**Kick-off memo: dental mill for unattended work**

Dental laboratories want to load a machine in the evening and find crowns, bridges and abutments in the morning. We'll build a five-axis dental mill for wet and dry work, with a changer for eight blanks, on its own cabinet. Plan for 300 a year.

**Work**
- Titanium, cobalt-chrome, zirconia, glass ceramic and plastics.
- Stepped discs of 98.5 mm with a 10 mm rim, bodies up to 95 mm across and 25 mm thick; also blocks and preforms on 6 mm mandrels.
- The whole disc must be reached from both sides, with the tool leaning at least 30° either way.
- Tools have 6 mm shanks and run at up to 80,000 rpm. At least ten are changed without an operator.
- Allow for 100 N of cutting force in any direction.
- A blank with all that travels with it weighs up to 2.5 kg, and a full load of eight 20 kg.

**Use**
- Blanks can be reloaded while the machine mills.
- Nobody can reach a turning tool. A power cut mustn't release a blank or a tool.
- Coolant and abrasive dust stay out of the guides, drives and electrics.
- The cabinet holds the coolant, cooling and extraction units, and 10 kg of accessories.

**Site**
- At most 1,100 mm wide, 1,800 mm high and 350 kg.
- It passes a 900 mm doorway, in two loads at most.
- 230 V from 16 A sockets, of which it may use two; the mill itself is rated at 3.2 kW. Compressed air is at 6 to 8 bar.

**How we work**
We're a small builder of laboratory machines. We have no injection moulds or press dies, and tooling stops at patterns, simple low-pressure moulds and drilling jigs. Our fitters don't scrape guideways, so alignment has to come from machined pieces.

# The design

**What the loads ask for**

Cutting takes only 100 N, but at the far edge of a disc that force has a long lever on whatever holds the blank. The other hard cases are a 2.5 kg load carried sideways into a wet chamber, and grit beside precision guides. Width is tight, because the work space and eight blanks share 1,100 mm.

**Tilt the blank, not the spindle**

From tool tip to hose ports the spindle is about 290 mm long. Leaning it 30° either way would swing its top 145 mm to each side, which costs up to 290 mm of width beside a magazine. So the spindle stays upright on X, Y and Z, and the blank tilts and turns over.

The tilt axis comes through the rear wall. A cranked arm carries the turn-over drive on the left, and both axes cross at the blank's centre. Tilt runs from -35° to 90°; turn-over is endless.

Travel is 230 x 160 x 120 mm. X is long because the 12-pocket tool rack rides on the arm, and its last tool stands 164 mm left of the blank's centre. At the bottom of Z the tool tip is 37 mm below that centre. The lowest corner of a 25 mm disc at 30° is 47.5 sin 30° + 12.5 cos 30° = 34.6 mm below it.

**Close the cutting loop in one casting**

The X rails and the tilt drive both sit on one hollow grey iron column with 12 mm walls. The cutting loop closes there, so the bed only carries it and can be cast aluminium, which helps the mass. Both are sand castings, with draft and with stock on the milled faces.

X, Y and Z each have two size 15 profile rails and a 16 x 5 mm ball screw. The first rail and its carriages are pushed against locating pins, and the second rail follows. That replaces scraping. A 0.64 N m servo gives 0.64 x 2π / 0.005 x 0.9 = 720 N. On Z the motor hangs beside the screw on a belt, because the roof slopes, and it has a brake.

Tilt and turn-over share one housing design: a frameless 0.75 N m motor and a 100:1 strain wave reducer. The reducer's 40 N m rating is the limit. At the corner of a 25 mm disc, cutting asks 100 N x 0.049 m = 4.9 N m, and the arm's weight an estimated 8 N m more on tilt.

Without power the arm mustn't sink onto a hand, and reducer friction alone is no safeguard. So tilt has a spring-applied brake behind its drive, inside the hollow column. Its 0.5 N m on the rotor hold 0.5 x 100 = 50 N m on the arm.

**Eight blanks in a row**

A holder round the disc is 156 mm wide. Eight lying flat in a carousel need a 408 mm pitch circle, or 564 mm over all. Beside a chamber that ends 566 mm from the left, that breaks the width limit. Standing on edge at a 62 mm pitch, they fit a tray 164 mm wide that pulls out to the front.

To load, the arm tilts 90° and presents the chuck upward. The changer then needs only three straight moves: along the row, sideways and down. A wrist on the gripper would add an axis in the spray. The way in is stepped: 125 mm at full height under a hood, 66 mm down, then on beneath the lower roof.

The three axes use lead screw steppers on miniature rails. The lift has a self-locking 2 mm lead and 170 N to raise a 25 N load and the gripper's own parts. Notched fingers take the neck of a stud on each holder.

**A chuck that holds without air**

A wave spring of 41 N/mm, pressed 7 mm, gives 290 N on a 7° wedge. It drives six balls onto the holder's stud. With friction I estimate 1,090 N of pull-down, still to be measured.

The holder's sole reaches 20 mm from the stud on its short side, so the clamp resists 1,090 x 0.020 = 21.8 N m. The far edge of the disc is 137.5 mm out: 100 N there makes 13.8 N m, and the 2.5 kg add 2.2 N m. That leaves about a quarter in hand.

Release needs about 460 N on 1,121 mm² of piston, or a little over 4 bar. Air enters through a fixed lance in the hollow shaft, so no hose winds up. Purge air blows grit off the seat, and its back pressure proves that the holder is down. The chuck's body, ball cage and piston are turned from 420 stainless, hardened and ground.

**Keeping the wet side wet**

The chamber is one rotationally moulded HDPE tub, with its openings routed afterwards. A tub welded from sheet would have seams along its wet corners. A pleated boot closes the roof round the spindle, and lip seals on hardened steel close the two rotary axes. One outlet takes coolant or dust to the cabinet.

A steel bulkhead separates chamber and magazine. Its shutter is locked by a spring bolt. While it's shut and locked, an open magazine stops only the changer and milling goes on. Otherwise it removes torque from all nine drives. The chamber door is locked until the spindle stands. A hard-wired emergency stop sits beside the screen, because a stop button on the touch screen doesn't count as one. It removes torque from all nine drives.

**Pieces that suit 300 a year**

Slides and drive housings are milled from 6061-T6. Frames are laser-cut and folded steel, with pressed-in nuts where sheet is too thin for threads. The shutter cylinder's bracket is 3.04 mm thick. A blocked shutter loads it with the full air force, which makes about 290 MPa in 1.9 mm sheet, above the steel's yield, but here only 290 x (1.9 / 3.04)² = 113 MPa. The front is 5 mm acrylic, cut flat and bowed hot to one 1,980 mm radius, so one form serves every panel. The side covers are vacuum-formed ABS with 3° draft. The spindle's shroud is sintered PA12, because its curved coolant gallery couldn't be drilled.

The cabinet's carcass is 18 mm MDF on dowels. The mill's front left foot stands over an open span, so a 76 x 9.5 mm steel flat lies under the top. A quarter of 200 kg makes 58 N m there, or 50 MPa in the flat.

Spindle, motors, the tilt brake, reducers, rails, screws, locks, seals, the cabinet's fluid units and all electronics but two small boards are bought.

**Cables, assembly and service**

The head's loom hangs in two loops, tied at both ends so that plugs take no pull. The arm's leads pass through the tilt reducer's bore. Absolute encoders make homing unnecessary.

The cabinet comes first, then bed and column, tilt drive, tub, arm, boot, head, bulkhead, magazine cradle and changer, then the doors and covers, and last the magazine's tray. Side covers hang on hooks with screws at the rear. The display front comes off with its ribs and bares the panel computer.

**Check against the brief**

Two changes are certain, the bed's lifting points and a switch that holds the gripper back. The model that follows doesn't have them yet, and they hold up its release, as do the sums and weak spots left open below.

- Width 974 mm, height 1,635 mm: met.
- Doorway: missed. By size the mill passes, as it comes off the cabinet and is 735 mm deep over its air regulator. But its 200 kg are too much for hands, so the bed must get lifting points. Where they sit round the centre of mass, and how the lifting gear gets past the covers, is still to be worked out.
- Mass: about 300 kg, an estimate to be weighed.
- Disc reach and 30° lean: met by travel, with 2 mm to spare at the lowest corner. At that lean the tool's sleeve touches before the tool is right through a 25 mm disc, so the disc is turned over for the rest.
- Tools: 12 places, 6 mm collet, 80,000 rpm: met.
- 100 N cutting force: met by the drives; the chuck's pull-down and the stiffness under cut are to be tested.
- 2.5 kg a blank, 20 kg in all: met on slides rated at 45 kg; the gripper's sag is to be tested.
- Mandrels: met by 6.02 mm seats. The three units in the cabinet: met, as all stand in the model.
- 10 kg of accessories: not shown. The drawer comes out 414 mm, and three wood screws near the rear hold each runner; their load has to be worked out.
- Reloading while milling: the locked shutter allows it, subject to the safety circuit.
- No access to a turning tool: bulkhead and locks are there for it, but the safety circuit is still to be validated.
- Power cut: met by springs in chuck, collet and gripper. Trapped air alone can leak away overnight, so a spring also closes the gripper. A load of 25 N rests on the edges of the fingers' notches, 4.8 mm beside the stud's axis and 4.4 mm below it, and pushes each finger outward with 12.5 x 4.8 / 4.4 = 14 N. The spring gives 30 N a jaw; its grip without air is to be tested.
- Sealing, and cutting each of the listed materials: to be tested.
- Power: not shown yet, even with a limit set in the inverter. Supplies and inverter add up to 3,150 W of output before losses, or 3,500 W drawn at an assumed 90% efficiency. So the inverter is limited to 1,500 W, which costs spindle power: at 85% that draws (1,500 + 1,150) / 0.85 = 3,118 W, to be measured. That is only 82 W under the 3.2 kW. The makers' efficiencies and power factors must go into the sum, for the 16 A too, and the limit must come down if it fails. The cabinet's units use the second socket, with 120 + 300 + 800 = 1,220 W.
- Air: met for the chuck. A regulator limits it to 6 bar, and the chuck releases from a little over 4. The collet's release pressure is still to be compared.

Weak spots that stay open:
- Turn-over has no brake and relies on reducer friction. It must get one like tilt's, unless a sum shows that the worst off-balance holder can't turn it.
- Only the controller's keep-out rules separate head, arm and gripper. A switch must be added that holds the gripper back until the others are clear.
- The changer deck's front left corner hangs free, because the beam sweeps beneath it. Its sag under a 2.5 kg blank has to be worked out, and the deck stiffened if the stud would miss the chuck.

design.py (build123d, millimetres) builds the pieces and their assembly, and ends with product, the parts list, where each made piece names the folder of its shop programs. Its other words: bodies: what moves as one, the first standing still; joins: how the copies of a body hold; joints: a tree, each at 0 in the pose drawn; after: joints that move first; stops: copies that meet at the end of a range; couples: gears, screws, belts and cables; springs: their two ends; cables: drawn only; order: each copy with the way it comes from, and how far; show: about six seconds of the product at work; slings: cloth or cord fast to two bodies; carries: the load of its use; yearly: how many are made in a year; spec: the ratings, loads, sizes and flows of such a product; turn: leaves its place by turning; drives: what moves each axis; tools: tool points with their payload. Part 1 of 8:

FILE: design.py
"""Five-axis wet and dry dental mill with an eight-place blank changer, on its cabinet."""

import functools
import math
from contextlib import contextmanager
from typing import NamedTuple

from build123d import *


X, Y, Z = Vector(1, 0, 0), Vector(0, 1, 0), Vector(0, 0, 1)
CUT, LEAD_IN = Mode.SUBTRACT, 0.5
PITCH = {3: 0.5, 4: 0.7, 5: 0.8, 6: 1, 8: 1.25, 10: 1.5}
CLEARANCE = {3: 3.4, 4: 4.5, 5: 5.5, 6: 6.6, 8: 9}
COUNTERBORE = {3: 6.2, 4: 7.8, 5: 9.5, 6: 11, 8: 14.5}
CLINCH = {3: (4.2, 6.3, 1.5), 4: (5.4, 7.9, 2), 5: (6.4, 8.7, 2)}  # self-clinching nuts: shank, body and its height
PIN_D, PIN_L = 6, 12  # locating pins, ISO 2338 m6


class Screws(NamedTuple):
    """A set of like screws: where their heads bear, the way their shanks point, and how deep the heads are sunk."""
    size: str
    seats: list
    way: Vector
    sink: float = 0

    @property
    def d(self):
        return float(self.size.split()[1].lstrip("M").split("x")[0])

    @property
    def length(self):
        return float(self.size.split("x")[1])

    def at(self, *places):
        """The same set, as it lies in a part or unit that is put at these places."""
        way = (places[0] * Pos(self.way)).position - places[0].position
        return self._replace(seats=[(place * Pos(seat)).position for place in places for seat in self.seats], way=way)


class Pins(NamedTuple):
    """A set of locating pins: where they leave the face that they are pressed into, the way they stand, and how far."""
    seats: list
    way: Vector
    proud: float = 5
    at = Screws.at


def spot(origin, x_dir, z_dir):
    return Plane(origin, x_dir=x_dir, z_dir=z_dir).location


def toward(frame, move):
    return (frame * Pos(move)).position - frame.position


def circle_of(radius, count, z, start=0):
    return [(radius * math.cos(a), radius * math.sin(a), z) for a in (math.radians(start + 360 * k / count) for k in range(count))]


def row(middle, pitch, count):
    return [middle + pitch * (k - (count - 1) / 2) for k in range(count)]


def corners(u, v, z):
    return [(a * u, b * v, z) for a in (-1, 1) for b in (-1, 1)]


def mirrored(screws):
    """A set of the mill's left side, on its right side."""
    return screws._replace(seats=[(WIDTH - s.X, s.Y, s.Z) for s in map(Vector, screws.seats)], way=Vector(-screws.way.X, screws.way.Y, screws.way.Z))


# ---------------------------------------------------------------- cabinet
BOARD = 18
CABINET_X, CABINET_DEPTH, CABINET_H = (-7, 967), 640, 780
INNER_X = (CABINET_X[0] + BOARD, CABINET_X[1] - BOARD)
UNDER_TOP = CABINET_H - BOARD
BACK_Y = CABINET_DEPTH - BOARD
DIVIDER_X = (594, 594 + BOARD)
SHELF_Z = 572  # its upper face
DRAWER_GAP_X, DRAWER_GAP_TOP = (26, 565), 750
DOOR_GAP = 2.5  # between the carcass and a shut door
LEFT_DOOR_X, RIGHT_DOOR_X, CABINET_DOOR_Z = (CABINET_X[0] + 2, 603), (607, CABINET_X[1] - 2), 12
LEFT_DOOR_TOP, FRONTS_TOP = 545, 759
DRAWER_OUT = 414  # travel of the accessory drawer
DRAWER_X, DRAWER_Z, DRAWER_DEPTH, DRAWER_BOARD = (29, 530), (578, 748), 396, 15
SLIDE_THICK, SLIDE_H, RUNNER_H = 12.7, 49, 35  # telescopic ball slides
RUNNER_L, RUNNER_Y, RUNNER_Z, BATTEN_TOP = 380, 4, 596, 614  # the runners stand upright under the drawer's bottom, each on a batten
RUNNER_X = (DRAWER_X[0] + DRAWER_BOARD + SLIDE_THICK, DRAWER_X[1] - DRAWER_BOARD - SLIDE_THICK)
BATTENS = [Pos(RUNNER_X[0] + BOARD / 2, 0, 0), Pos(RUNNER_X[1] - BOARD / 2, 0, 0)]
RUNNER_HOLES = ((225, 290, 355), (25, 95, 165))  # in the fixed and the moving rail, from their front ends
DRAWER_FLOOR = (BATTEN_TOP + 3, BATTEN_TOP + 15)
FOAM_TOP, FOAM_POCKET = 693, 30
FOAM_SLOTS = [((60, 303), (349, 372)), ((60, 274), (272, 332)), ((60, 274), (202, 262)), ((385, 505), (292, 316)), ((434, 505), (247, 268)), ((330, 505), (202, 220)),
              ((330, 505), (148, 166)), ((385, 505), (68, 96)), ((170, 340), (62, 92)), ((170, 340), (18, 42))]
FOAM_ROUNDS = [(397, 356, 34), (440, 318, 26), (440, 290, 26), (455, 98, 26), (455, 66, 26), (104, 62, 104)]
FOAM_HOLES = [(x, y) for x in row(160, 26, 8) for y in row(158, 24, 3)]
HINGE_Z = {"left": (100, 460), "right": (100, 670)}  # 35 mm cup hinges
HINGE_CUP, HINGE_CUP_DEPTH, HINGE_MIDDLE, HINGE_PIN = 35, 11.5, 4.5, (-8.6, 0, -10.2)
DOWEL_D, DOWEL_IN_FACE, DOWEL_IN_EDGE = 8, 11, 19
DOWEL_Y = row(311, 250, 3)
# dowels: where they cross the joint, and the way from the face of one board into the edge of the other
LEFT_DOWELS = ([(INNER_X[0], y, z) for y in DOWEL_Y for z in (BOARD / 2, SHELF_Z - BOARD / 2)] + [(INNER_X[0], BACK_Y + BOARD / 2, z) for z in (150, 650)], X)
RIGHT_DOWELS = ([(INNER_X[1], y, BOARD / 2) for y in DOWEL_Y] + [(INNER_X[1], BACK_Y + BOARD / 2, z) for z in (150, 650)], -X)
SHELF_DOWELS = ([(DIVIDER_X[0], y, SHELF_Z - BOARD / 2) for y in DOWEL_Y], -X)
FLOOR_DOWELS = ([(sum(DIVIDER_X) / 2, y, BOARD) for y in DOWEL_Y], Z)
TOP_DOWELS = ([(x + BOARD / 2, y, UNDER_TOP) for x in (CABINET_X[0], DIVIDER_X[0], INNER_X[1]) for y in DOWEL_Y[::2]], -Z)
BATTEN_DOWELS = ([(0, y, SHELF_Z) for y in (60, 325)], Z)
DRAWER_DOWEL_Z = (655, 720)
DRAWER_FRONT_DOWELS = ([(x, 0, z) for x in (DRAWER_X[0] + DRAWER_BOARD / 2, DRAWER_X[1] - DRAWER_BOARD / 2) for z in DRAWER_DOWEL_Z], Y)
DRAWER_BACK_DOWELS = [([(x + way.X * DRAWER_BOARD, DRAWER_DEPTH - DRAWER_BOARD / 2, z) for z in DRAWER_DOWEL_Z], way) for x, way in zip(DRAWER_X, (X, -X))]
DRAWER = Pos(0, -DRAWER_OUT, 0)
RUNNERS = [spot((x, RUNNER_Y, RUNNER_Z), -Y, way) for x, way in zip(RUNNER_X, (-X, X))]
RUNNER_BATTEN_SCREWS = Screws("WOOD 4x16", [(-x, 0, 2.75) for x in RUNNER_HOLES[0]], -Z)
RUNNER_DRAWER_SCREWS = Screws("WOOD 4x12", [(-x, 0, SLIDE_THICK - 2.75) for x in RUNNER_HOLES[1]], Z)
HINGES = {"left": [spot((INNER_X[0], -DOOR_GAP, z), Y, X) for z in HINGE_Z["left"]], "right": [spot((INNER_X[1], -DOOR_GAP, z), Y, -X) for z in HINGE_Z["right"]]}
HINGE_PLATE_SCREWS = Screws("WOOD 3.5x16", [(39.5, y, 2) for y in (-16, 16)], -Z)
HINGE_CUP_SCREWS = Screws("WOOD 3.5x16", [(2.6, y, HINGE_MIDDLE + 6) for y in (-24, 24)], -X)
STIFFENER, STIFFENER_Y, STIFFENER_LEDGE = (76.2, 9.525), 140, 10  # a steel flat under the top, where the mill's front left foot stands
CORD_X, CORD_Y, LEAD_BESIDE, CORD_CLAMP_H = (200, 450, 780), 656, 8, 22  # the cords of chiller, coolant unit and extractor, each with its control lead
CORD_CLAMPS = [spot((x, CABINET_DEPTH, 700), X, Y) for x in CORD_X]
CORD_CLAMP_SCREWS = Screws("WOOD 4x35", [(-10, 0, CORD_CLAMP_H)], -Z)
DISTRIBUTOR, DISTRIBUTOR_HALF = spot((620, CABINET_DEPTH, 738), X, Y), 60  # the cabinet's own mains inlet
DISTRIBUTOR_SCREWS = Screws("WOOD 4x16", [(x, 0, 3) for x in (-70, 70)], -Z)
DRAIN, HOSE_Y, HOSE_HOLE, HOSE_SLOT = (370, 340), 535, 76, (305, 560)  # the one outlet for coolant and dust, and its way into the cabinet
DRAIN_D, DRAIN_BORE, DRAIN_DROP, DRAIN_HOSE = 50, 45, 27, (46, 40)
BACK_OPENINGS = {"hoses": ((120, 480), (380, 500)), "extractor": ((680, 880), (380, 500)), "chiller's exhaust": ((50, 230), (110, 330)), "fresh air": ((290, 570), (60, 220))}

# ---------------------------------------------------------------- the mill's body; heights count from the cabinet's top
MILL = Pos(0, 0, CABINET_H)
WIDTH, SEAM_X, SEAM, HINGE_SEAM = 960, 588, 3, 4.6
FRONT_R, FRONT_Y, SKIN = 1980, -20, 5  # the front is one arc, upright at z = 0
ARC_Y = FRONT_Y + FRONT_R
PLINTH_Z, DOOR_Z, UPPER_Z, TOP_Z = 20, 162.5, 508, 855  # edges and seams of the three bands
REAR_Y, TOP_AT_REAR, TOP_SLOPE = 630, 750, 10.2
CORNER_R = 30  # upper left corner of the front
DISPLAY_X, DISPLAY_W, DISPLAY_H, DISPLAY_CASE, DISPLAY_DEPTH = 296, 476, 268, 10, (13.5, 26)
FOIL_T, COMPUTER_HALF, COMPUTER_DEPTH = 0.3, (85, 70), 48  # the touch foil on the pane's back, and the computer on the screen's back
WINDOW_X, WINDOW_S, WINDOW_R = (209, 477), (-72, 118), 12
PAN_WINDOW = ((WINDOW_X[0] - 6, WINDOW_X[1] + 26), (WINDOW_S[0] - 18, WINDOW_S[1]))  # in the door's inner skin
INNER_PANE_T, INNER_PANE_LAP = 4, 10
CHAMFER_X, CHAMFER_Z, LIGHT_W = 160, 93, 17  # the plinth's cut corner and its light bar
COVER_DEPTH, COVER_WALL, COVER_DRAFT, COVER_EDGE_R = 32, 3, 3, 9
COVER_BOTTOM = {"left": 62, "right": PLINTH_Z}
FIELD_INSET, FIELD_DEPTH, FIELD_RAMP, FIELD_BLEND = 52, 4.5, 11, 20
THIN, FRAME_T, THICK, BEND_R = 1.52, 1.9, 3.04, 2  # sheet gauges
FRAME_X, FRAME_FLANGE = 10, 60  # outer face of the side frames, and how far their flanges reach
FRAME_IN = FRAME_X + FRAME_T
BULKHEAD_X, BULKHEAD_REAR = 564, 668  # between the chamber and the changer bay
REAR_FACE = 672
BED_X, BED_Y, BED_Z, BED_DECK = (140, 926), (105, 632), (14, 76), 14
BED_TOP = BED_Z[1]


def arc_angle(z):
    return math.degrees(math.asin(z / FRONT_R))


def band(low, high):
    """The frame of a band of the front, and half its angle: origin in the middle of its outer face, y inward, z up along its chord."""
    a, b = arc_angle(low), arc_angle(high)
    return Pos(0, ARC_Y, 0) * Rot(-(a + b) / 2, 0, 0) * Pos(0, -FRONT_R, 0), (b - a) / 2


def top_z(y, under=0):
    return TOP_AT_REAR + (REAR_Y - y) * math.tan(math.radians(TOP_SLOPE)) - under / math.cos(math.radians(TOP_SLOPE))


PLINTH, PLINTH_HALF = band(PLINTH_Z, DOOR_Z - HINGE_SEAM / 2)
DOOR, DOOR_HALF = band(DOOR_Z + HINGE_SEAM / 2, UPPER_Z - SEAM / 2)
UPPER, UPPER_HALF = band(UPPER_Z + SEAM / 2, TOP_Z)
LEFT_X, RIGHT_X = (0, SEAM_X - 0.5), (SEAM_X + 0.5, WIDTH)
EMERGENCY_STOP = Pos(640, FRONT_R, 0) * Rot(-arc_angle(100), 0, 0) * Pos(0, -FRONT_R, 0) * spot((0, 0, 0), X, Y)  # square on the upper right front, in its band's frame
STOP_D, STOP_L = 22, 45
UPPER_S, UPPER_RIB_T, UPPER_RIB_X = 148, 8, (36, 572, 598, 878)
UPPER_NOTCH = (894, (-76, 6))  # in the carrier, for the lift's head over the first holder
PLINTH_CARRIER_Y, PLINTH_CARRIER_Z, PLINTH_RIB_X = 0, (30, 158), (190, 520, 640, 910)
DOOR_THICK, DOOR_S, DOOR_RIB_T = 36, (-164, 168), 6.35
CHAMBER_PAN_X, MAGAZINE_PAN_X = (60, 586), (591, 873)
FIN_S, FIN_H, ARM_T = (-160, -15), 15, 6.35
ARM_X = {"chamber": (100, 574), "magazine": (603, 810)}  # left faces of the hinge arms
PIVOT, DOOR_SWING = (12, 128), 97
# Each pivot is a brake: 1050 N on two linings give 5.2 N m, and the heavier door asks 5 of two pivots. The screw's shoulder slides in the block,
# so that the springs are set by turning it, whatever the plates measure; thread locker keeps the setting.
SHOULDER_D, SHOULDER_L, SHOULDER_SEAT, FRICTION_T, SPRINGS_L = 8, 12, 3.5, 0.8, 1.95
PIVOT_IN_DOOR = (DOOR.inverse() * Pos(0, *PIVOT)).position
PIVOT_BLOCK_T, STOP_RADIUS, SPOKE_ANGLE, SPOKE_W = 12.7, 28, -40, 16
LINER_DEPTH, LINER_S, POST_X = (38, 58), (-166, 168), (877, 927)
LINER_RELIEF, RELIEF_DEPTH = ((590, 884), (36, LINER_S[1] + 12)), 14  # in its back, for the gripper over the first holder
OPENING = [(616, -38), (662, 15, 25), (738, 15, 25), (796, -30, 35), (796, LINER_S[0])]  # of the bay, from the left over its top
FASCIA_DEPTH, CHAMBER_MOUTH, MOUTH_R = 42, ((160, 520), (-148, 130)), 25

REAR_RIM = Plane((COVER_DEPTH, REAR_Y - COVER_WALL, 0), x_dir=Vector(1, math.tan(math.radians(COVER_DRAFT)), 0), z_dir=Vector(-math.tan(math.radians(COVER_DRAFT)), 1, 0))
TOP_PLANE = Plane((0, REAR_Y, top_z(REAR_Y, 6)), x_dir=X, z_dir=(0, math.tan(math.radians(TOP_SLOPE)), 1))
COVER_SCREWS = Screws("ISO7380 M4x8", [(-8, -z, COVER_WALL) for z in (140, 400, 660)], -Z).at(REAR_RIM.location)
REAR_SCREWS = Screws("ISO7380 M4x8", [(11, -z, THIN) for z in (120, 400, 680)], -Z).at(REAR_RIM.location)
HOOKS, HOOK_DROP, HOOK_W, HOOK_STEM = [(88, 170), (94, 330), (255, 700)], 6, 8, 10  # y and z: a side cover drops this far onto its frame, and its rear screws lock it
TOP_SCREWS = Screws("ISO7380 M4x8", [(47, y, THIN) for y in (-400, -60)], -Z).at(TOP_PLANE.location)
UPPER_SCREWS = Screws("ISO7380 M4x8", [(FRAME_X, 42, s) for s in (-137, 100)], X).at(UPPER)
FASCIA_SCREWS = Screws("ISO7380 M4x8", [(FRAME_X, 62, s) for s in (-130, 130)], X).at(DOOR)
FASCIA_BULKHEAD_SCREWS = Screws("ISO7380 M4x8", [(BULKHEAD_X + FRAME_T, 70, s) for s in (10, 130)], -X).at(DOOR)
PLINTH_SCREWS = Screws("ISO7380 M4x8", [(FRAME_X, 20, z) for z in (116, 146)], X)
LINER_LEFT_SCREWS = Screws("ISO7380 M4x16", [(BULKHEAD_X - FRAME_T, sum(LINER_DEPTH) / 2 + 4, s) for s in (40, 100)], X).at(DOOR)
LINER_RIGHT_SCREWS = Screws("ISO7380 M4x16", [(WIDTH - FRAME_X, sum(LINER_DEPTH) / 2, s) for s in (-130, 130)], -X).at(DOOR)
DISPLAY_SCREWS = Screws("ISO7380 M4x8", [(DISPLAY_X + a, DISPLAY_DEPTH[1] + FRAME_T, b) for a, b, _ in corners(100, 50, 0)], -Y)  # VESA 200 x 100
UPPER_RIB_SCREWS = Screws("TAPPING 2.9x9.5", [(UPPER_RIB_T / 2, DISPLAY_DEPTH[1] + FRAME_T, s) for s in row(0, 125, 3)], -Y)  # a front comes off with its ribs, and bares the panel computer
FRAME_FOOT_SCREWS = {"left": Screws("ISO7380 M5x12", [(152, y, BED_TOP + FRAME_T) for y in (130, 250, 370)], -Z),
                     "right": Screws("ISO7380 M5x12", [(910, y, BED_TOP + FRAME_T) for y in (130, 530, 590)], -Z)}  # within reach from the ends of the inverter's hood
BULKHEAD_SCREWS = Screws("ISO7380 M5x12", [(582, y, BED_TOP + FRAME_T) for y in (130, 360, 590)], -Z)
ARM_SCREWS = Screws("ISO10642 M4x12", [(-DOOR_RIB_T, DOOR_THICK + FIN_H / 2, s) for s in row(-88, 59, 3)], X)
PIVOT_SCREWS = Screws("ISO7380 M4x12", [(PIVOT_BLOCK_T / 2, PLINTH_CARRIER_Y, z) for z in (112, 148)], Y)
STRUT_X = (BULKHEAD_X - PIVOT_BLOCK_T, BULKHEAD_X)  # it ties the middle of the plinth, where both doors hang, to the bulkhead
STRUT_FRONT_SCREWS = Screws("ISO7380 M5x12", [(sum(STRUT_X) / 2, PLINTH_CARRIER_Y, z) for z in (50, 100)], Y)
STRUT_SCREWS = Screws("ISO7380 M5x20", [(STRUT_X[0], 96, 92), (STRUT_X[0], 63, 120)], X)
PIVOT_BLOCKS = {door: [Pos(x + ARM_T + FRICTION_T, 0, 0) for x in xs] for door, xs in ARM_X.items()}
LIGHT = spot((0, PLINTH_CARRIER_Y - 6, CHAMFER_Z - 0.3), (CHAMFER_X, 0, PLINTH_Z - CHAMFER_Z), -Y)  # along the light bar's upper rear edge
LIGHT_NOTCH = ((-26, -2.5), (COVER_BOTTOM["left"] - 10, CHAMFER_Z + 1), 3.5)  # in the left cover, round the bar's end
LIGHT_BOARD_U, LIGHT_BOARD_W, PCB_T = (22, 138), 14, 1.6
LIGHT_SCREWS = Screws("TAPPING 2.9x9.5", [(u, -LIGHT_W / 2, -PCB_T) for u in (27, 133)], Z)
CATCH_X, CATCH_S, CATCH_L = 732, 157, 11  # the magazine door's magnetic safety catch
# The doors have no handles: at the screen's command an air cylinder pushes each ajar with 55 N, against 29 N of its brakes.
OPENERS = {"chamber": spot((84, FASCIA_DEPTH + FRAME_T, CATCH_S), X, -Y), "magazine": spot((866, LINER_DEPTH[1] - RELIEF_DEPTH, CATCH_S), X, -Y)}
OPENER_L, OPENER_NOSE, OPENER_STROKE = 38, 6, 20
LOCK = spot((80, FASCIA_DEPTH + FRAME_T, 112), X, Y)  # the chamber door's guard lock, behind the fascia, where the tongue enters
LOCK_SLOT, LOCK_BOLT_Z, LOCK_BOLT_D, LOCK_STROKE, TONGUE_FOOT = (2.5, 11.5), 11, 6, 9, DOOR_THICK - FASCIA_DEPTH - FRAME_T
LOCK_SCREWS = Screws("ISO7380 M4x8", [(18, y, -FRAME_T) for y in (-11, 52)], Z)
TONGUE_SCREWS = Screws("ISO7380 M4x8", [(0, y, TONGUE_FOOT + 2) for y in (-17, 17)], -Z)

# ---------------------------------------------------------------- cutting axes
BLANK = Vector(370, 250, 282)  # where tilt and turn-over cross
X_RANGE, Y_RANGE, NOSE_RANGE = (205, 435), (170, 330), (287, 407)  # of the spindle's axis and nose
SPINDLE_AT = Vector(425, 235, 341)
RAIL = {15: dict(w=15, h=15, waist=11, pitch=60, hole=4.5, head=7.5, sink=5.3, top=28, gap=4.3, width=34, length=61.4, block=39.4, along=26, across=26, thread=4, deep=5),
        "mini": dict(w=15, h=10, waist=12.6, pitch=40, hole=3.5, head=6, sink=4.5, top=16, gap=4, width=32, length=42.1, block=26.7, along=20, across=25, thread=3, deep=4)}
GUIDE_H, MINI_H = RAIL[15]["top"], RAIL["mini"]["top"]
COLUMN_X, COLUMN_Y, COLUMN_TOP, COLUMN_WALL, COLUMN_FOOT, COLUMN_LEDGE = (140, 544), (420, 612), 380, 12, 20, 17.5
CLAMPING_D, CLAMPING_HOLES = 8.5, [(x, COLUMN_Y[0] - 1, z) for x in (200, 500) for z in (130, 200, 270, 340)]  # for studs that hold the casting on the mill
TROUGH, TROUGH_W = 40, 76  # the screw drives lie this far under their rails
X_RAIL_Z, X_RAIL_Y, X_RAIL_L, X_RAIL_MIDDLE, X_CARRIAGES = COLUMN_TOP + TROUGH, (446, 586), 380, 340, (-22, 62)
FOOT_Z, FOOT_Y = (X_RAIL_Z + GUIDE_H, X_RAIL_Z + GUIDE_H + 30), (426, 606)
Z_SLIDE_X = (-56, -38)  # this and the next three: from the spindle's axis
Y_SLIDE_X = (Z_SLIDE_X[0] - GUIDE_H - 20, Z_SLIDE_X[0] - GUIDE_H)
Z_RIB_TOP = -2  # two ribs, one on each side of the spindle, carry its clamp up to the carriages
BEAM_X = (Y_SLIDE_X[0] - GUIDE_H - 53, Y_SLIDE_X[0] - GUIDE_H)
BEAM_FRONT, BEAM_Z = 165, (530, 705)
Y_RAIL_Z, Y_RAIL_L, Y_RAIL_MIDDLE, Y_CARRIAGES = (560, 680), 310, 330, (40, 120)
Y_SLIDE_Y, Y_SLIDE_Z = (6, 184), (494, 746)
Z_RAIL_Y, Z_RAIL_L, Z_RAIL_MIDDLE, Z_CARRIAGES = (25, 95), 248, 621, (242, 305)
LEAD, SCREW_AXIS, NUT_SEAT = 5, 32, 36  # ball screws 16 x 5; the axis lies 32 over its base and 36 under its slide
NUT_START, NUT_L, BUFFER, RETAINER = 11, 50, 6, 5
FIXED_SEAT, NIP = 27.99, 0.1  # the fixed bearing stands this far proud, so that its retainer clamps it
THREAD_L = {axis: high - low + NUT_L + 2 * NUT_START for axis, (low, high) in dict(x=X_RANGE, y=Y_RANGE, z=NOSE_RANGE).items()}
HOUSING_L, HOUSING_W, BELT_CENTRES, PULLEY_D = 84, 66, 70, 30.7
SERVO_SIDE, SERVO_PILOT, SERVO_CIRCLE = 60, 50, 70
X_SLIDE, Y_SLIDE, Z_SLIDE = Pos(SPINDLE_AT.X, 0, 0), Pos(SPINDLE_AT.X, SPINDLE_AT.Y, 0), Pos(SPINDLE_AT)
# each drive's frame: z along the screw from its fixed bearing, y away from its base
X_DRIVE = spot((224, sum(X_RAIL_Y) / 2, COLUMN_TOP + SCREW_AXIS), Y, X)
Y_DRIVE = spot((BEAM_X[1] - TROUGH + SCREW_AXIS, 415, sum(Y_RAIL_Z) / 2), -Z, -Y)
Z_DRIVE = spot((Y_SLIDE_X[1] + SCREW_AXIS, 150, 700), Y, -Z)
NUT_AT = dict(x=NUT_START + SPINDLE_AT.X - X_RANGE[0], y=NUT_START + Y_RANGE[1] - SPINDLE_AT.Y, z=NUT_START + NOSE_RANGE[1] - SPINDLE_AT.Z)
X_NUT = X_SLIDE.inverse() * X_DRIVE * Pos(0, 0, NUT_AT["x"])  # each nut, in the frame of the slide that it pushes
Y_NUT = Pos(0, -SPINDLE_AT.Y, 0) * Y_DRIVE * Pos(0, 0, NUT_AT["y"])
Z_NUT = Pos(0, 0, -SPINDLE_AT.Z) * Z_DRIVE * Pos(0, 0, NUT_AT["z"])
X_RAILS = [spot((X_RAIL_MIDDLE, y, X_RAIL_Z), X, Z) for y in X_RAIL_Y]
X_BLOCKS = [spot((x, y, X_RAIL_Z), X, Z) for y in X_RAIL_Y for x in X_CARRIAGES]
Y_RAILS = [spot((BEAM_X[1], Y_RAIL_MIDDLE, z), Y, X) for z in Y_RAIL_Z]
Y_BLOCKS = [spot((BEAM_X[1], y, z), Y, X) for z in Y_RAIL_Z for y in Y_CARRIAGES]
Z_RAILS = [spot((Y_SLIDE_X[1], y, Z_RAIL_MIDDLE), Z, X) for y in Z_RAIL_Y]
Z_BLOCKS = [spot((Y_SLIDE_X[1], y, z), Z, X) for y in Z_RAIL_Y for z in Z_CARRIAGES]


def rail_holes(kind, length):
    return row(0, RAIL[kind]["pitch"], int((length - 12) // RAIL[kind]["pitch"]) + 1)


def rail_screws(kind, length, size=None):
    return Screws(size or {15: "ISO4762 M4x20", "mini": "ISO4762 M3x12"}[kind], [(x, 0, RAIL[kind]["h"] - RAIL[kind]["sink"]) for x in rail_holes(kind, length)], -Z)


def carriage_screws(kind, size, plate):
    """Four screws through a plate of that thickness into a carriage."""
    r, screws = RAIL[kind], Screws(size, [], -Z)
    grip = screws.length - r["deep"] + 1
    return screws._replace(seats=corners(r["along"] / 2, r["across"] / 2, r["top"] + grip), sink=max(plate - grip, 0))


X_RAIL_SCREWS = rail_screws(15, X_RAIL_L).at(*X_RAILS)
Y_RAIL_SCREWS = rail_screws(15, Y_RAIL_L).at(*Y_RAILS)
Z_RAIL_SCREWS = rail_screws(15, Z_RAIL_L).at(*Z_RAILS)
X_BLOCK_SCREWS = carriage_screws(15, "ISO4762 M4x20", 30).at(*X_BLOCKS)
Y_BLOCK_SCREWS = carriage_screws(15, "ISO4762 M4x16", 20).at(*Y_BLOCKS)
Z_BLOCK_SCREWS = carriage_screws(15, "ISO4762 M4x16", Z_RIB_TOP - Z_SLIDE_X[0]).at(*Z_BLOCKS)
# The first rail of each axis, and its two carriages, are pushed against pins before their screws are tightened; the second rail follows them.
RAIL_EDGE, CARRIAGE_EDGE = (RAIL[15]["w"] + PIN_D) / 2, (RAIL[15]["width"] + PIN_D) / 2
X_RAIL_PINS = Pins([(x, X_RAIL_Y[0] + RAIL_EDGE, X_RAIL_Z) for x in row(X_RAIL_MIDDLE, 300, 2)], Z, 3)
Y_RAIL_PINS = Pins([(BEAM_X[1], y, Y_RAIL_Z[0] - RAIL_EDGE) for y in row(Y_RAIL_MIDDLE, 270, 2)], X, 3)
Z_RAIL_PINS = Pins([(Y_SLIDE_X[1], Z_RAIL_Y[0] - RAIL_EDGE, z) for z in row(Z_RAIL_MIDDLE, 220, 2)], X, 3)
X_BLOCK_PINS = Pins([(x, X_RAIL_Y[0] + CARRIAGE_EDGE, FOOT_Z[0]) for x in X_CARRIAGES], -Z)
Y_BLOCK_PINS = Pins([(Y_SLIDE_X[0], y, Y_RAIL_Z[0] - CARRIAGE_EDGE) for y in Y_CARRIAGES], -X)
Z_BLOCK_PINS = Pins([(Z_SLIDE_X[0], Z_RAIL_Y[0] + CARRIAGE_EDGE, z) for z in Z_CARRIAGES], -X)
BEAM_PINS = Pins([(sum(BEAM_X) / 2, y, FOOT_Z[1]) for y in row(sum(FOOT_Y) / 2, 112, 2)], Z)
HOUSING_SCREWS = Screws("ISO4762 M5x60", [(x, 18, z) for x in (-25.5, 25.5) for z in (-26, -58)], -Y, 13)
Z_BRACKET_SCREWS = Screws("ISO4762 M5x60", [(x, 18, -11) for x in (-25.5, 25.5)], -Y, 13)
END_SCREWS = Screws("ISO4762 M5x60", [(x, 18, 4.5) for x in (-25.5, 25.5)], -Y, 6)
RETAINER_SCREWS = Screws("ISO4762 M4x12", circle_of(19, 4, RETAINER), -Z)
SERVO_SCREWS = Screws("ISO4762 M5x16", circle_of(SERVO_CIRCLE / 2, 4, -7, 45), Z)
NUT_SCREWS = Screws("ISO4762 M5x20", [circle_of(19, 1, 0, a)[0] for a in (45, 135, 225, 315)], Z)
NUT_BLOCK_SCREWS = Screws("ISO4762 M5x25", [(x, NUT_SEAT + 14, z) for x in (-21, 21) for z in (19, 37)], -Y, 16)
Z_NUT_ARM_SCREWS = Screws("ISO4762 M6x25", [(-55, 28, z) for z in (19, 37)], -Y)
COUPLING_SCREWS = Screws("ISO4762 M3x10", [(11, 3, z) for z in (-42, -63)], -Y, 12)
SERVO, Z_SERVO, Z_BRACKET_L, FLAT = Pos(0, 0, -HOUSING_L), spot((0, BELT_CENTRES, -22), X, -Z), 30, 0.5  # flats lie under the pulleys' set screws
Z_SERVO_SCREWS = SERVO_SCREWS._replace(size="ISO4762 M5x20").at(Z_SERVO)
GUARD_SCREWS = Screws("ISO4762 M4x10", [(x, 0, -Z_BRACKET_L - 3) for x in (-26, 26)], Z)
BEAM_SCREWS = Screws("ISO4762 M8x35", [(BEAM_X[0] + x, y, FOOT_Z[0] + 10) for x in (13, 40) for y in row(sum(FOOT_Y) / 2, 74, 3)], Z, 10)
COLUMN_SCREWS = Screws("ISO4762 M8x35", [(x, y, BED_TOP + COLUMN_FOOT + 1) for x in (180, 270, 470, 520) for y in (COLUMN_Y[0] - 10, COLUMN_Y[1] + 10)], -Z)
FEET = [(x, y) for x in (175, 885) for y in (140, 597)]
# The head's loom hangs in two loops, one for X and one for Y. It is tied to a bracket at each end of each, so that no plug takes its pull.
LOOM_W, LOOM_DROP, LOOM_ARM_Z, LOOM_ARM_X = 58, 30, 574, (22, 72)
LOOM_FIXED = spot((297, FOOT_Y[1], COLUMN_TOP + 10), X, Z)  # each bracket: where its shelf's top meets the face that it is screwed to
LOOM_MOVING, LOOM_CROSS = spot((-10, FOOT_Y[1], FOOT_Z[1] + 18), X, Z), spot((50, FOOT_Y[1] + FRAME_T, FOOT_Z[1] + 8), -X, Z)
LOOM_SCREWS = Screws("ISO7380 M4x10", [(x, FRAME_T, -LOOM_DROP) for x in (-11, 11)], -Y)
LOOM_CROSS_SCREWS = LOOM_SCREWS._replace(seats=[(x, 0, -LOOM_DROP) for x, _, _ in LOOM_SCREWS.seats], way=Y)
LOOM_ARM_SCREWS = Screws("ISO7380 M4x12", [(sum(Y_SLIDE_X) / 2, Y_SLIDE_Y[1] + THICK, LOOM_ARM_Z + z) for z in (14, 44)], -Y)
SPINDLE_D, CLAMP_Z, CLAMP_W = 62, (70, 150), 90
CLAMP_SCREWS = Screws("ISO4762 M6x20", [(Z_SLIDE_X[0] + 8, y, z) for y in (-27, 27) for z in (86, 140)], X, 8)
CLAMP_PINS = Pins([(Z_SLIDE_X[1], y, sum(CLAMP_Z) / 2) for y in (-35, 35)], X)
CAP_SCREWS = Screws("ISO4762 M6x30", [(18, y, z) for y in (-38, 38) for z in (82, 138)], -X, 22)
SHROUD_Z = (18, CLAMP_Z[0])
SHROUD_SCREWS = Screws("ISO4762 M4x12", [(-20, y, CLAMP_Z[0] - 5) for y in (-36, 36)], Z)
# A gallery in the shroud feeds three coolant nozzles: 1 bar at the pump drives 5 l/min through 2.5 m of 8 x 6 hose. The fourth blows air.
GALLERY, GALLERY_D, COOLANT_TURNS, PORT_R, PORT_TURN, PORT_Z = (28.5, 50), 5, (0, 90, 270), 38.5, 36, 54
NOZZLES, NOZZLE_L = [Rot(0, 0, turn) * spot((30.5, 0, 44), Y, (-0.39, 0, -1)) for turn in (*COOLANT_TURNS, -PORT_TURN)], 28
PORTS = [(X * PORT_R).rotate(Axis.Z, turn) for turn in (PORT_TURN, -PORT_TURN)]  # coolant and blast air come down through the clamp's cap, each in a pipe that is bonded into the shroud
PIPE_D, PIPE_Z, UNION_Z, UNION_D = 7.938, (PORT_Z + 4, 222), (207, 239), 14  # the hoses end in push-in unions on the pipes, over the spindle's shoulder

# ---------------------------------------------------------------- rotary axes; z is the output's way, from the reducer's flange
RATIO, OUTPUT_Z, OUTPUT_D, REDUCER_D, INPUT_Z = 100, 19, 62, 74, -31.5  # strain wave unit, size 20
SPIGOT_D, SPIGOT_L, INPUT_END = 34, 2.5, OUTPUT_Z - 4  # the output's centring recess takes a spigot of the tilt arm or the chuck
OUTPUT_PIN, OUTPUT_PIN_D, OUTPUT_PIN_L = circle_of(23, 1, 0, 22.5)[0][:2], 4, 10  # and this pin clocks it
SEAL_SLEEVE_BORE, SEAL_SLEEVE_Z = 56, (OUTPUT_Z + 0.5, 31)
TURN_FLANGE_T, TURN_BOSS_D = 16, 88  # the turn-over drive's front is stepped, so that the head clears it at full tilt
ROTARY_SIDE, ROTARY_L, ROTARY_COVER, SEAL_COVER, SEAL_D, SEAL_W = 104, 60, 11, 28, 80, 7
STATOR_Z, STATOR_D, ROTOR_BORE, ENCODER_Z = -46, 70, 40, -59
BRAKE_Z, BRAKE_D, BRAKE_FLOOR, BRAKE_DISC = (-88, -68), 78, 3, (-80, -77)  # the tilt drive's brake, in a pot on its cover
BRAKE_SCREWS = Screws("ISO7380 M4x8", circle_of(34, 3, BRAKE_Z[0] - BRAKE_FLOOR), Z)
CHUCK_L, FOOT_DROP = 30, 90
TURN = spot((-FOOT_DROP - CHUCK_L - OUTPUT_Z, 0, 0), -Z, X)  # from the blank's centre
TILT = spot((0, COLUMN_Y[0] - BLANK.Y, 0), Z, -Y)
CHUCK = TURN * Pos(0, 0, OUTPUT_Z)
ARM_Y, ARM_END, ARM_H, ARM_BOSS, CABLE_HOLE_Z = (102, 130), -200, 76, -150, -52
REDUCER_SCREWS = Screws("ISO4762 M3x16", circle_of(42, 12, 8), -Z)
HUB_SCREWS = Screws("ISO4762 M3x8", circle_of(13.75, 6, INPUT_Z - 4.5), Z)
READER_SCREWS = Screws("ISO4762 M3x8", [(39, y, -ROTARY_L - 2) for y in (-8, 8)], Z)
ROTARY_COVER_SCREWS = Screws("ISO4762 M4x12", corners(41, 41, -ROTARY_L - 5), Z, 6)
SEAL_COVER_SCREWS = Screws("ISO4762 M5x30", corners(41, 41, 20), -Z, 8)
TURN_SEAL_SCREWS = Screws("ISO4762 M5x20", corners(41, 41, TURN_FLANGE_T - 6), -Z, 6)
TILT_FLANGE_SCREWS = Screws("ISO4762 M8x30", corners(64, 64, 17), -Z, 11)
TILT_PINS = Pins([(0, y, 0) for y in (-66, 66)], Z)
TURN_PINS = Pins([(u, ROTARY_SIDE / 2, z) for u, z in ((-16, -18), (16, -40))], Y)
ARM_HUB_SCREWS = Screws("ISO4762 M4x40", [p for k, p in enumerate(circle_of(23, 8, OUTPUT_Z + 35)) if k != 2], -Z, 14)  # none across the cable bore
SIDE_HOLES = [(u, z) for u in (-28, 28) for z in (-25, -50)]
TURN_HOUSING_SCREWS = Screws("ISO4762 M6x70", [(u, ROTARY_SIDE / 2 + 58, z) for u, z in SIDE_HOLES], -Y, 20)
RACK_LEG = 6
RACK_SCREWS = Screws("ISO4762 M4x16", [(14, -ROTARY_SIDE / 2 - RACK_LEG, z) for z in (-8, -30)], Y)
CHUCK_SCREWS = Screws("ISO10642 M4x35", circle_of(23, 8, CHUCK_L), -Z)
# The spring's 290 N on the piston's 7 degree wedge drive six balls onto the stud's 30 degree flank, which pulls the holder down with 1090 N at a friction of 0.15.
# Clamped, the piston has 1.7 left to its floor. Air at 6 bar lifts it with 670 N, against 460 N of spring and seals at the end of its stroke: it frees the balls from 4.2 bar on.
# The spring has 14 turns of 0.75 x 4.5 with 3.5 waves each: it is solid at 10.5, and bears 1060 MPa at 11.5, the least room that it gets.
CHUCK_BORE, CHUCK_FLOOR, CAGE_Z, STEM_D, PLUG_D, PLUG_T = 38, 2.5, (15, 25), 17.6, 24, 5
PISTON_Z, SPRING_SEAT, PISTON_GROOVE, PISTON_STROKE, WEDGE, COLLAR_D = (4.2, 21.5), 10, (5.8, 8.45), 3.5, 7, 27
BALL_Z, BALL_D, BALL_CIRCLE, BALL_LIP, BALL_TURNS = 19.5, 5, 6.8, 5.8, range(30, 360, 60)
CHUCK_PINS, CHUCK_PIN_HOLE, PULL_STUD_D, PULL_STUD_L = (-14, 14), 3.985, 12, 14
FLANK, CHUCK_MOUTH, STUD_SPIGOT, STUD_END, STUD_KEY = 30, 1, (8, 3), 11, (4, 3)  # the stud is centred in its foot by a spigot, and tightened by a key in its tip
# Purge air at 1 bar comes up a tube inside the lance, whenever the piston isn't lifting. It blows out through the balls' holes, the stud's bore and four jets in the face,
# and so keeps grit out of an empty chuck and sweeps face and sole as they meet. A seated sole shuts them all, and the pressure that then builds up proves the seat to 0.02.
JETS, JET_D, VENTS, VENT_D = circle_of(12.6, 4, CHUCK_L, 45), 1.2, circle_of(COLLAR_D / 2, 2, 13), 2
LANCE_D, LANCE_WALL, LANCE_SEAL_D, PURGE_D, PURGE_WALL, PURGE_SEAL_D, AIR_SEAL_W = 12.7, 1, 19, 4, 0.8, 8, 3
LANCE_FOOT_D, LANCE_FOOT_Z, LANCE_SPIGOT = 20, (-ROTARY_L - 7, -48), (8, 2.8)
LANCE_Z, PURGE_Z = (LANCE_FOOT_Z[1] - 8, OUTPUT_Z + CHUCK_FLOOR), (LANCE_FOOT_Z[1] - 13, OUTPUT_Z + 13)
HOSE_Z, GROMMET_X, HOSE_GROMMET_L, RELEASE_R = -ROTARY_L - 4, {"purge": 0, "chuck": -18}, 12, 4.2  # both hoses meet the lance's foot at one height; the release air rises between the two tubes
NIPPLES = {name: Rot(0, 0, turn) * spot((0, LANCE_FOOT_D / 2 - 1.5, HOSE_Z), X, Y) for name, turn in (("purge", 0), ("chuck", 45))}
BORE_PLUG_HOLES = {"chuck": (2.5, 4.5, 4), "purge": (-3, 0, 4), "probe": (3, 0, 3), "antenna": (0, -5, 2.5)}  # y, z and the lead's diameter, at the arm's end
RACK_X, RACK_Y, RACK_Z, RACK_SHELF = (-176, -72), (-86, -ROTARY_SIDE / 2), (-22, 32), 6
POCKETS = [(x, y) for y in (-62, -77) for x in row(-131.5, 13, 6)]
PROBE_AT, SLEEVE_D, SLEEVE_L, SHANK_L, POCKET_D = (-83, -70), 10, 8, 20, 11.5
TOOL_L, RACK_ANTENNA = 58, spot((RACK_X[1], -72, RACK_SHELF + 5), Y, X)
PROBE_SCREW = spot((RACK_X[1], PROBE_AT[1], RACK_Z[1] - 12), Y, X)
TUB_X, TUB_FLOOR, TUB_ROOF, TUB_HOOD, TUB_WALL = (125, 540), 46, 490, 560, 5  # the floor lies 12 and more under all that swings with the tilt arm
SUMP_HALF, HOOD_X = 60, 500
TUB_REAR, TUB_KNEE, TUB_LEAN = COLUMN_Y[0] - SEAL_COVER, 368, 6  # over the tilt flange the rear wall leans back, to widen the roof
TUB_HEEL = 76  # below it the rear wall is parallel to the front: the tub lies on this flat while its mouth is cut
ROOF_OPENING, ROOF_OPENING_R = ((145, 481), (118, 382)), 10
# The boot's floor counts from the spindle's axis, and stays inside the opening over all of X and Y. Its right wall is 350 long, and spans 270 at the most.
BOOT_FLOOR, PLEAT, PLEATS, BOOT_T, BOOT_FLANGE = ((-59, 43), (-47.5, 47.5)), 24, 7, 2, 11
BOOT_HALF = [(high - low) / 2 for low, high in ROOF_OPENING]
BOOT_CLAMPS = [Pos(*[sum(span) / 2 for span in ROOF_OPENING], TUB_ROOF - TUB_WALL - BOOT_T) * Rot(0, 0, turn) for turn in (0, 180)]
BOOT_SCREWS = Screws("ISO10642 M3x10", [(x, -BOOT_HALF[1] - BOOT_FLANGE / 2, TUB_WALL + BOOT_T) for x in row(0, 82, 5)] + [(BOOT_HALF[0] + BOOT_FLANGE / 2, y, TUB_WALL + BOOT_T) for y in row(0, 68, 4)], -Z)
SLOT_Y, SLOT_Z, SLOT_R = (210, 318), (180, 530), 12  # the way in for holders; a raised one reaches to 522
AIR_INLET, INLET_RISER = spot((TUB_X[0], 215, 415), Y, X), (30, 45)  # across the cut from the outlet, so that the extractor's air sweeps it
TUB_SCREWS = Screws("ISO7380 M5x16", corners(64, 40, SEAL_COVER + TUB_WALL), -Z)
WASHER_T = 1
TUB_SIDE_SCREWS = Screws("ISO7380 M4x35", [(TUB_X[1] - TUB_WALL - WASHER_T, 168, z) for z in (293, 450)], X)
LAMP_AT, CAMERA_AT = (300, 96, TUB_ROOF - TUB_WALL), (450, 96, TUB_ROOF - TUB_WALL)
LAMP_SCREWS = Screws("ISO7380 M4x10", [(x, 0, TUB_WALL) for x in (-90, 90)], -Z)
CAMERA_SCREWS = LAMP_SCREWS._replace(seats=[(x, 0, TUB_WALL) for x in (-10, 10)])
SHUTTER_STROKE, SHUTTER_Y, SHUTTER_Z, SHUTTER_RAIL_L, SHUTTER_SEAL_T = 100, (201, 327), (122, 602), 150, 6.3
SHUTTER_BLOCKS = [spot((BULKHEAD_X, sum(SHUTTER_Y) / 2, z), Y, -X) for z in (142, 562)]
SHUTTER_RAILS = [Pos(0, SHUTTER_STROKE / 2, 0) * place for place in SHUTTER_BLOCKS]
SHUTTER_RAIL_SCREWS = rail_screws("mini", SHUTTER_RAIL_L, "ISO4762 M3x10").at(*SHUTTER_RAILS)
SHUTTER_SCREWS = Screws("ISO7380 M3x5", corners(10, 12.5, MINI_H + FRAME_T), -Z).at(*SHUTTER_BLOCKS)
CYLINDER = spot((530, 455, 588), X, -Y)  # the shutter's air cylinder, at its nose
CYLINDER_BRACKET_SCREWS = Screws("ISO7380 M4x8", [(BULKHEAD_X + FRAME_T, y, 588) for y in (472, 492)], -X)
CYLINDER_SWITCHES = [CYLINDER * Pos(0, 0, z) for z in (-26, -116)]  # shut, and open
# A second guard lock, flat on the bulkhead, holds the shut shutter by a tongue, with or without air and power. Its frame: x along the shutter's way, from the lock's mouth.
SHUTTER_LOCK, SHUTTER_LOCK_X, SHUTTER_LOCK_Y, SHUTTER_LOCK_T = spot((BULKHEAD_X, SHUTTER_Y[0] - 6, 588), Y, -X), (-75, 0), (-18, 57), 15
SHUTTER_BOLT_AT, SHUTTER_BOLT_L, BLADE_HALF, BLADE_T = (-13, 2, SHUTTER_LOCK_T / 2), 24, 8, 3
SHUTTER_LOCK_SCREWS = Screws("ISO7380 M4x20", [(x, y, SHUTTER_LOCK_T) for x, y in ((-66, -8), (-66, 48), (-36, -8), (-36, 48))], -Z)
SHUTTER_TONGUE_SCREWS = Screws("ISO7380 M4x8", [(x, 0, MINI_H + FRAME_T) for x in (17, 33)], -Z)

# ---------------------------------------------------------------- holders and magazine
DISC_D, DISC_RIM, DISC_BODY, DISC_T = 98.5, 10, 95, 16  # the stepped 98.5 mm dental disc, with the widest body that is sold
HOLDER_T, RING_D, RING_BORE, RING_T = 25, 128, DISC_BODY + 0.5, 6.35

RING_BEVEL, RING_CIRCLE, RING_START, RING_TWIST, RING_EYE, RING_NOTCH = 3, 56, 45, 10, 7.4, (26, 38, 4.5)  # the notches: their width at floor and rim, and their depth
HOLDER_SOCKET, HOLDER_SOCKET_D = spot((58, 0, 50), Y, (10, 0, 9)), 7
HOLDER_SIDE, HOLDER_BASE, HOLDER_CHAMFER, FOOT_W, FOOT_TOE = 78, -68, 1.5, 60, -26
FOOT_HEEL, BUSH_D, BUSH_L = 20, 7, 6
GRIP_STUD_L, TAG_D, TAG_T = 14, 12, 1.5  # the holder's RFID tag lies in its grip stud
HOLDER_HALF = [(FOOT_W / 2, HOLDER_BASE), (HOLDER_SIDE, -31, 25), (HOLDER_SIDE, 15, 40), (67, 40, 40), (49, 60, 40), (23, 71, 20)]
WINDOW_HALF = [(30, -48, 10), (62, -22, 12), (62, 22, 30), (46, 47, 20), (24, 57, 12)]
RING_SCREWS = Screws("ISO4762 M4x10", [(x, -DISC_RIM / 2 - RING_T + 4, z) for x, z, _ in circle_of(RING_CIRCLE, 4, 0, RING_START)], Y, 4)
FOOT_SCREWS = Screws("ISO4762 M4x20", [(x, 0, HOLDER_BASE - 12) for x in (-24, 24)], Z, 10)
CARRIER_Z, CARRIER_SEATS = (-48, -14), row(0, 24, 3)
KEY_X, KEY_D, KEY_L, KEY_PROUD = 5.3, 2, 8, 2.5  # a pin beside each seat takes the notch in a mandrel's collar
CARRIER_SCREWS = Screws("ISO10642 M4x30", [(x, 0, HOLDER_BASE) for x in (-12, 12)], Z)
MAGAZINE_X, MAGAZINE_OUT, MIDDLE_OUT = 701, 567, 255
PLACES, HOLDER_PITCH, FIRST_PLACE, HOLDER_Z = 8, 62, 102, 266
NESTS = [FIRST_PLACE + k * HOLDER_PITCH for k in range(PLACES)]
TRAY_W, TRAY_Y, TRAY_Z, TRAY_FLOOR = 144, (26, 562), (163, 208), 179
NEST_PLAY, NEST_HOLE, NEST_LEAD_IN = 0.5, PULL_STUD_D + 0.4, 2.5  # a nest catches a stud that is 3 out of place, and centres it before the foot enters
NEST_DISH, TRAY_CHAMFER = (46, 26, 2), 1.5
KEY_POST, KEY_GAP = (20, 9, 16), 2  # behind each nest: a holder that is turned round lands on it with its toe, before its stud enters
STRIKE_T, STRIKE_Z = 3, 171
STRIKE_SCREWS = Screws("ISO10642 M3x10", [(x, TRAY_Y[1] + STRIKE_T, STRIKE_Z) for x in (-19, 19)], -Y)
SLIDE_L, SLIDE_Y, SLIDE_Z, SLIDE_HOLES = 500, 63, 184, ((270, 370, 470), (20, 160, 230))
MAGAZINE = Pos(MAGAZINE_X, -MAGAZINE_OUT, 0)
SLIDES = [spot((side * (TRAY_W / 2 + SLIDE_THICK), SLIDE_Y, SLIDE_Z), -Y, -side * X) for side in (-1, 1)]
SLIDE_SCREWS = [Screws("ISO7380 M4x8", [(-x, 0, 1) for x in SLIDE_HOLES[0]], -Z).at(place) for place in SLIDES]
TRAY_SCREWS = [Screws("ISO7380 M4x10", [(-x, 0, SLIDE_THICK - 1) for x in SLIDE_HOLES[1]], Z).at(place) for place in SLIDES]
CRADLE_END = TRAY_Y[1] + STRIKE_T + 14
# What drips from holders and gripper runs off a hood over inverter and valves into a pan under the cradle, and from there back to the coolant tank
PAN_T, PAN_TOP, PAN_FLOOR, PAN_RIM, PAN_DRAIN, PAN_DRAIN_D = 3, 96, ((598, 800), (76, 588)), ((571, 803), (73, 591)), (640, 91), 10
PAN_NOTCH = (620, 18)  # where it ends in x, and its depth: the doors' arms swing through it
DRIP_WAY, DRIP_HOLE = (160, 420), 14  # y and z, where the pan's hose passes the cabinet's divider
INVERTER_HOOD_X, INVERTER_HOOD_Y, INVERTER_HOOD_Z, INVERTER_HOOD_SLOPE, SKIRT_Z = 795, (82, 584), 218, 4, 100
INVERTER_HOOD_SCREWS = Screws("ISO7380 M4x8", [(WIDTH - FRAME_X, y, 212) for y in row(sum(INVERTER_HOOD_Y) / 2, 220, 3)], -X)
CRADLE_Z = BED_TOP + PAN_T
CRADLE_SCREWS = Screws("ISO7380 M5x16", [(x, y, CRADLE_Z + THICK) for x in (-55, 55) for y in (130, 530)], -Z)  # through the pan, with sealant
SWITCH_SCREWS = Screws("ISO7380 M4x8", [(x, CRADLE_END + THICK, 172) for x in (-18, 18)], -Y)

# ---------------------------------------------------------------- changer; y counts from the gripped holder's middle
SELECT_AT, TRANSFER_STROKE, LIFT_STROKE = BLANK.Y, MAGAZINE_X - BLANK.X, 185
# A holder goes in at full height as far as the tub's hood, where it has left the row; there it sinks, to pass under the roof.
HOOD_TRANSFER, HOOD_DROP = 125, 66
SELECT = Pos(0, SELECT_AT, 0)
LIFT = SELECT * Pos(0, 0, HOLDER_Z + LIFT_STROKE)  # the gripper waits at the top
DECK_Z, DECK_Y, SELECT_RAIL_X, SELECT_RAIL_L, SELECT_BLOCK_Y = (726, 736), (168, 658), (620, 876), 480, 98
CHANGER_BEAM_X, CHANGER_BEAM_Y, CHANGER_BEAM_Z = (554, 945), (72, 82), (612, DECK_Z[0] - MINI_H)
# A holder hangs 227 beside the lift. So guide, slide and arm all stand edge-on to its weight, and lift and transfer each run on two carriages: the lift's full 240 N put 1200 N
# on a carriage that bears 5500, and 20 MPa in the guide. The rated 2.5 kg swing the stud's tip by less than 0.3. Going down, the drive limits the lift to 40 N.
CARRIAGE_PITCH, TRANSFER_X, TRANSFER_Z, TRANSFER_RAIL_L = 45, 900, 630, 420
TRANSFER_SLIDE_Y, TRANSFER_SLIDE_Z, UNDER_MOTOR = (CHANGER_BEAM_Y[0] - MINI_H - 10, CHANGER_BEAM_Y[0] - MINI_H), (598, 684), 648
GUIDE_X, GUIDE_Y, GUIDE_Z = (911, CHANGER_BEAM_X[1]), (TRANSFER_SLIDE_Y[0] - 14, TRANSFER_SLIDE_Y[0]), (388, 664)
LIFT_X, LIFT_RAIL_L, LIFT_BLOCK_Z = sum(GUIDE_X) / 2, 275, 167.5
LIFT_SLIDE_X, LIFT_SLIDE_Y = (900, GUIDE_X[1]), (GUIDE_Y[0] - MINI_H - 12, GUIDE_Y[0] - MINI_H)
NUT_ARM_Z, NUT_ARM_W, GRIPPER_ARM_T = (125, 149), 9, 15
PLATE_T, PLATE_OFFSET = 8, 26  # of the steppers' plates
STEPPER_L, STEPPER_ENCODER = 34, 7
SELECT_MOTOR = spot((750, 620 + PLATE_T, sum(DECK_Z) / 2 - PLATE_OFFSET), Z, -Y)
TRANSFER_MOTOR = spot((CHANGER_BEAM_X[0] - PLATE_T, CHANGER_BEAM_Y[1] + 1 - PLATE_OFFSET, 672), Y, X)
LIFT_MOTOR = spot((924, sum(GUIDE_Y) / 2 + PLATE_OFFSET, GUIDE_Z[0] - PLATE_T), -Y, Z)
SELECT_NUT = spot((SELECT_MOTOR.position.X, CHANGER_BEAM_Y[0], SELECT_MOTOR.position.Z), Z, -Y)  # each nut, at the face that its flange lies on
TRANSFER_NUT = spot((TRANSFER_X + 1, TRANSFER_MOTOR.position.Y, TRANSFER_MOTOR.position.Z), Y, -X)
LIFT_NUT = spot((LIFT_MOTOR.position.X, LIFT_MOTOR.position.Y, sum(NUT_ARM_Z) / 2), X, Z)
LEAD_SCREW_L = dict(select=465, transfer=372, lift=216)
SELECT_RAILS = [spot((x, sum(NESTS) / PLACES + SELECT_BLOCK_Y, DECK_Z[0]), Y, -Z) for x in SELECT_RAIL_X]
SELECT_BLOCKS = [spot((x, SELECT_BLOCK_Y, DECK_Z[0]), Y, -Z) for x in SELECT_RAIL_X]
TRANSFER_RAIL = spot((TRANSFER_X - TRANSFER_STROKE / 2, CHANGER_BEAM_Y[0], TRANSFER_Z), -X, -Y)
TRANSFER_BLOCKS = [spot((x, CHANGER_BEAM_Y[0], TRANSFER_Z), -X, -Y) for x in row(TRANSFER_X, CARRIAGE_PITCH, 2)]
LIFT_RAIL = spot((LIFT_X, GUIDE_Y[0], HOLDER_Z + LIFT_BLOCK_Z + LIFT_STROKE / 2), Z, -Y)
LIFT_BLOCKS = [spot((LIFT_X, GUIDE_Y[0], z), Z, -Y) for z in row(LIFT_BLOCK_Z, -CARRIAGE_PITCH, 2)]
SELECT_RAIL_SCREWS = rail_screws("mini", SELECT_RAIL_L).at(*SELECT_RAILS)
TRANSFER_RAIL_SCREWS = rail_screws("mini", TRANSFER_RAIL_L).at(TRANSFER_RAIL)
LIFT_RAIL_SCREWS = rail_screws("mini", LIFT_RAIL_L).at(LIFT_RAIL)
SELECT_BLOCK_SCREWS = carriage_screws("mini", "ISO4762 M3x10", 7).at(*SELECT_BLOCKS)
TRANSFER_BLOCK_SCREWS = carriage_screws("mini", "ISO4762 M3x8", 10).at(*TRANSFER_BLOCKS)
LIFT_BLOCK_SCREWS = carriage_screws("mini", "ISO4762 M3x10", 12).at(*LIFT_BLOCKS)
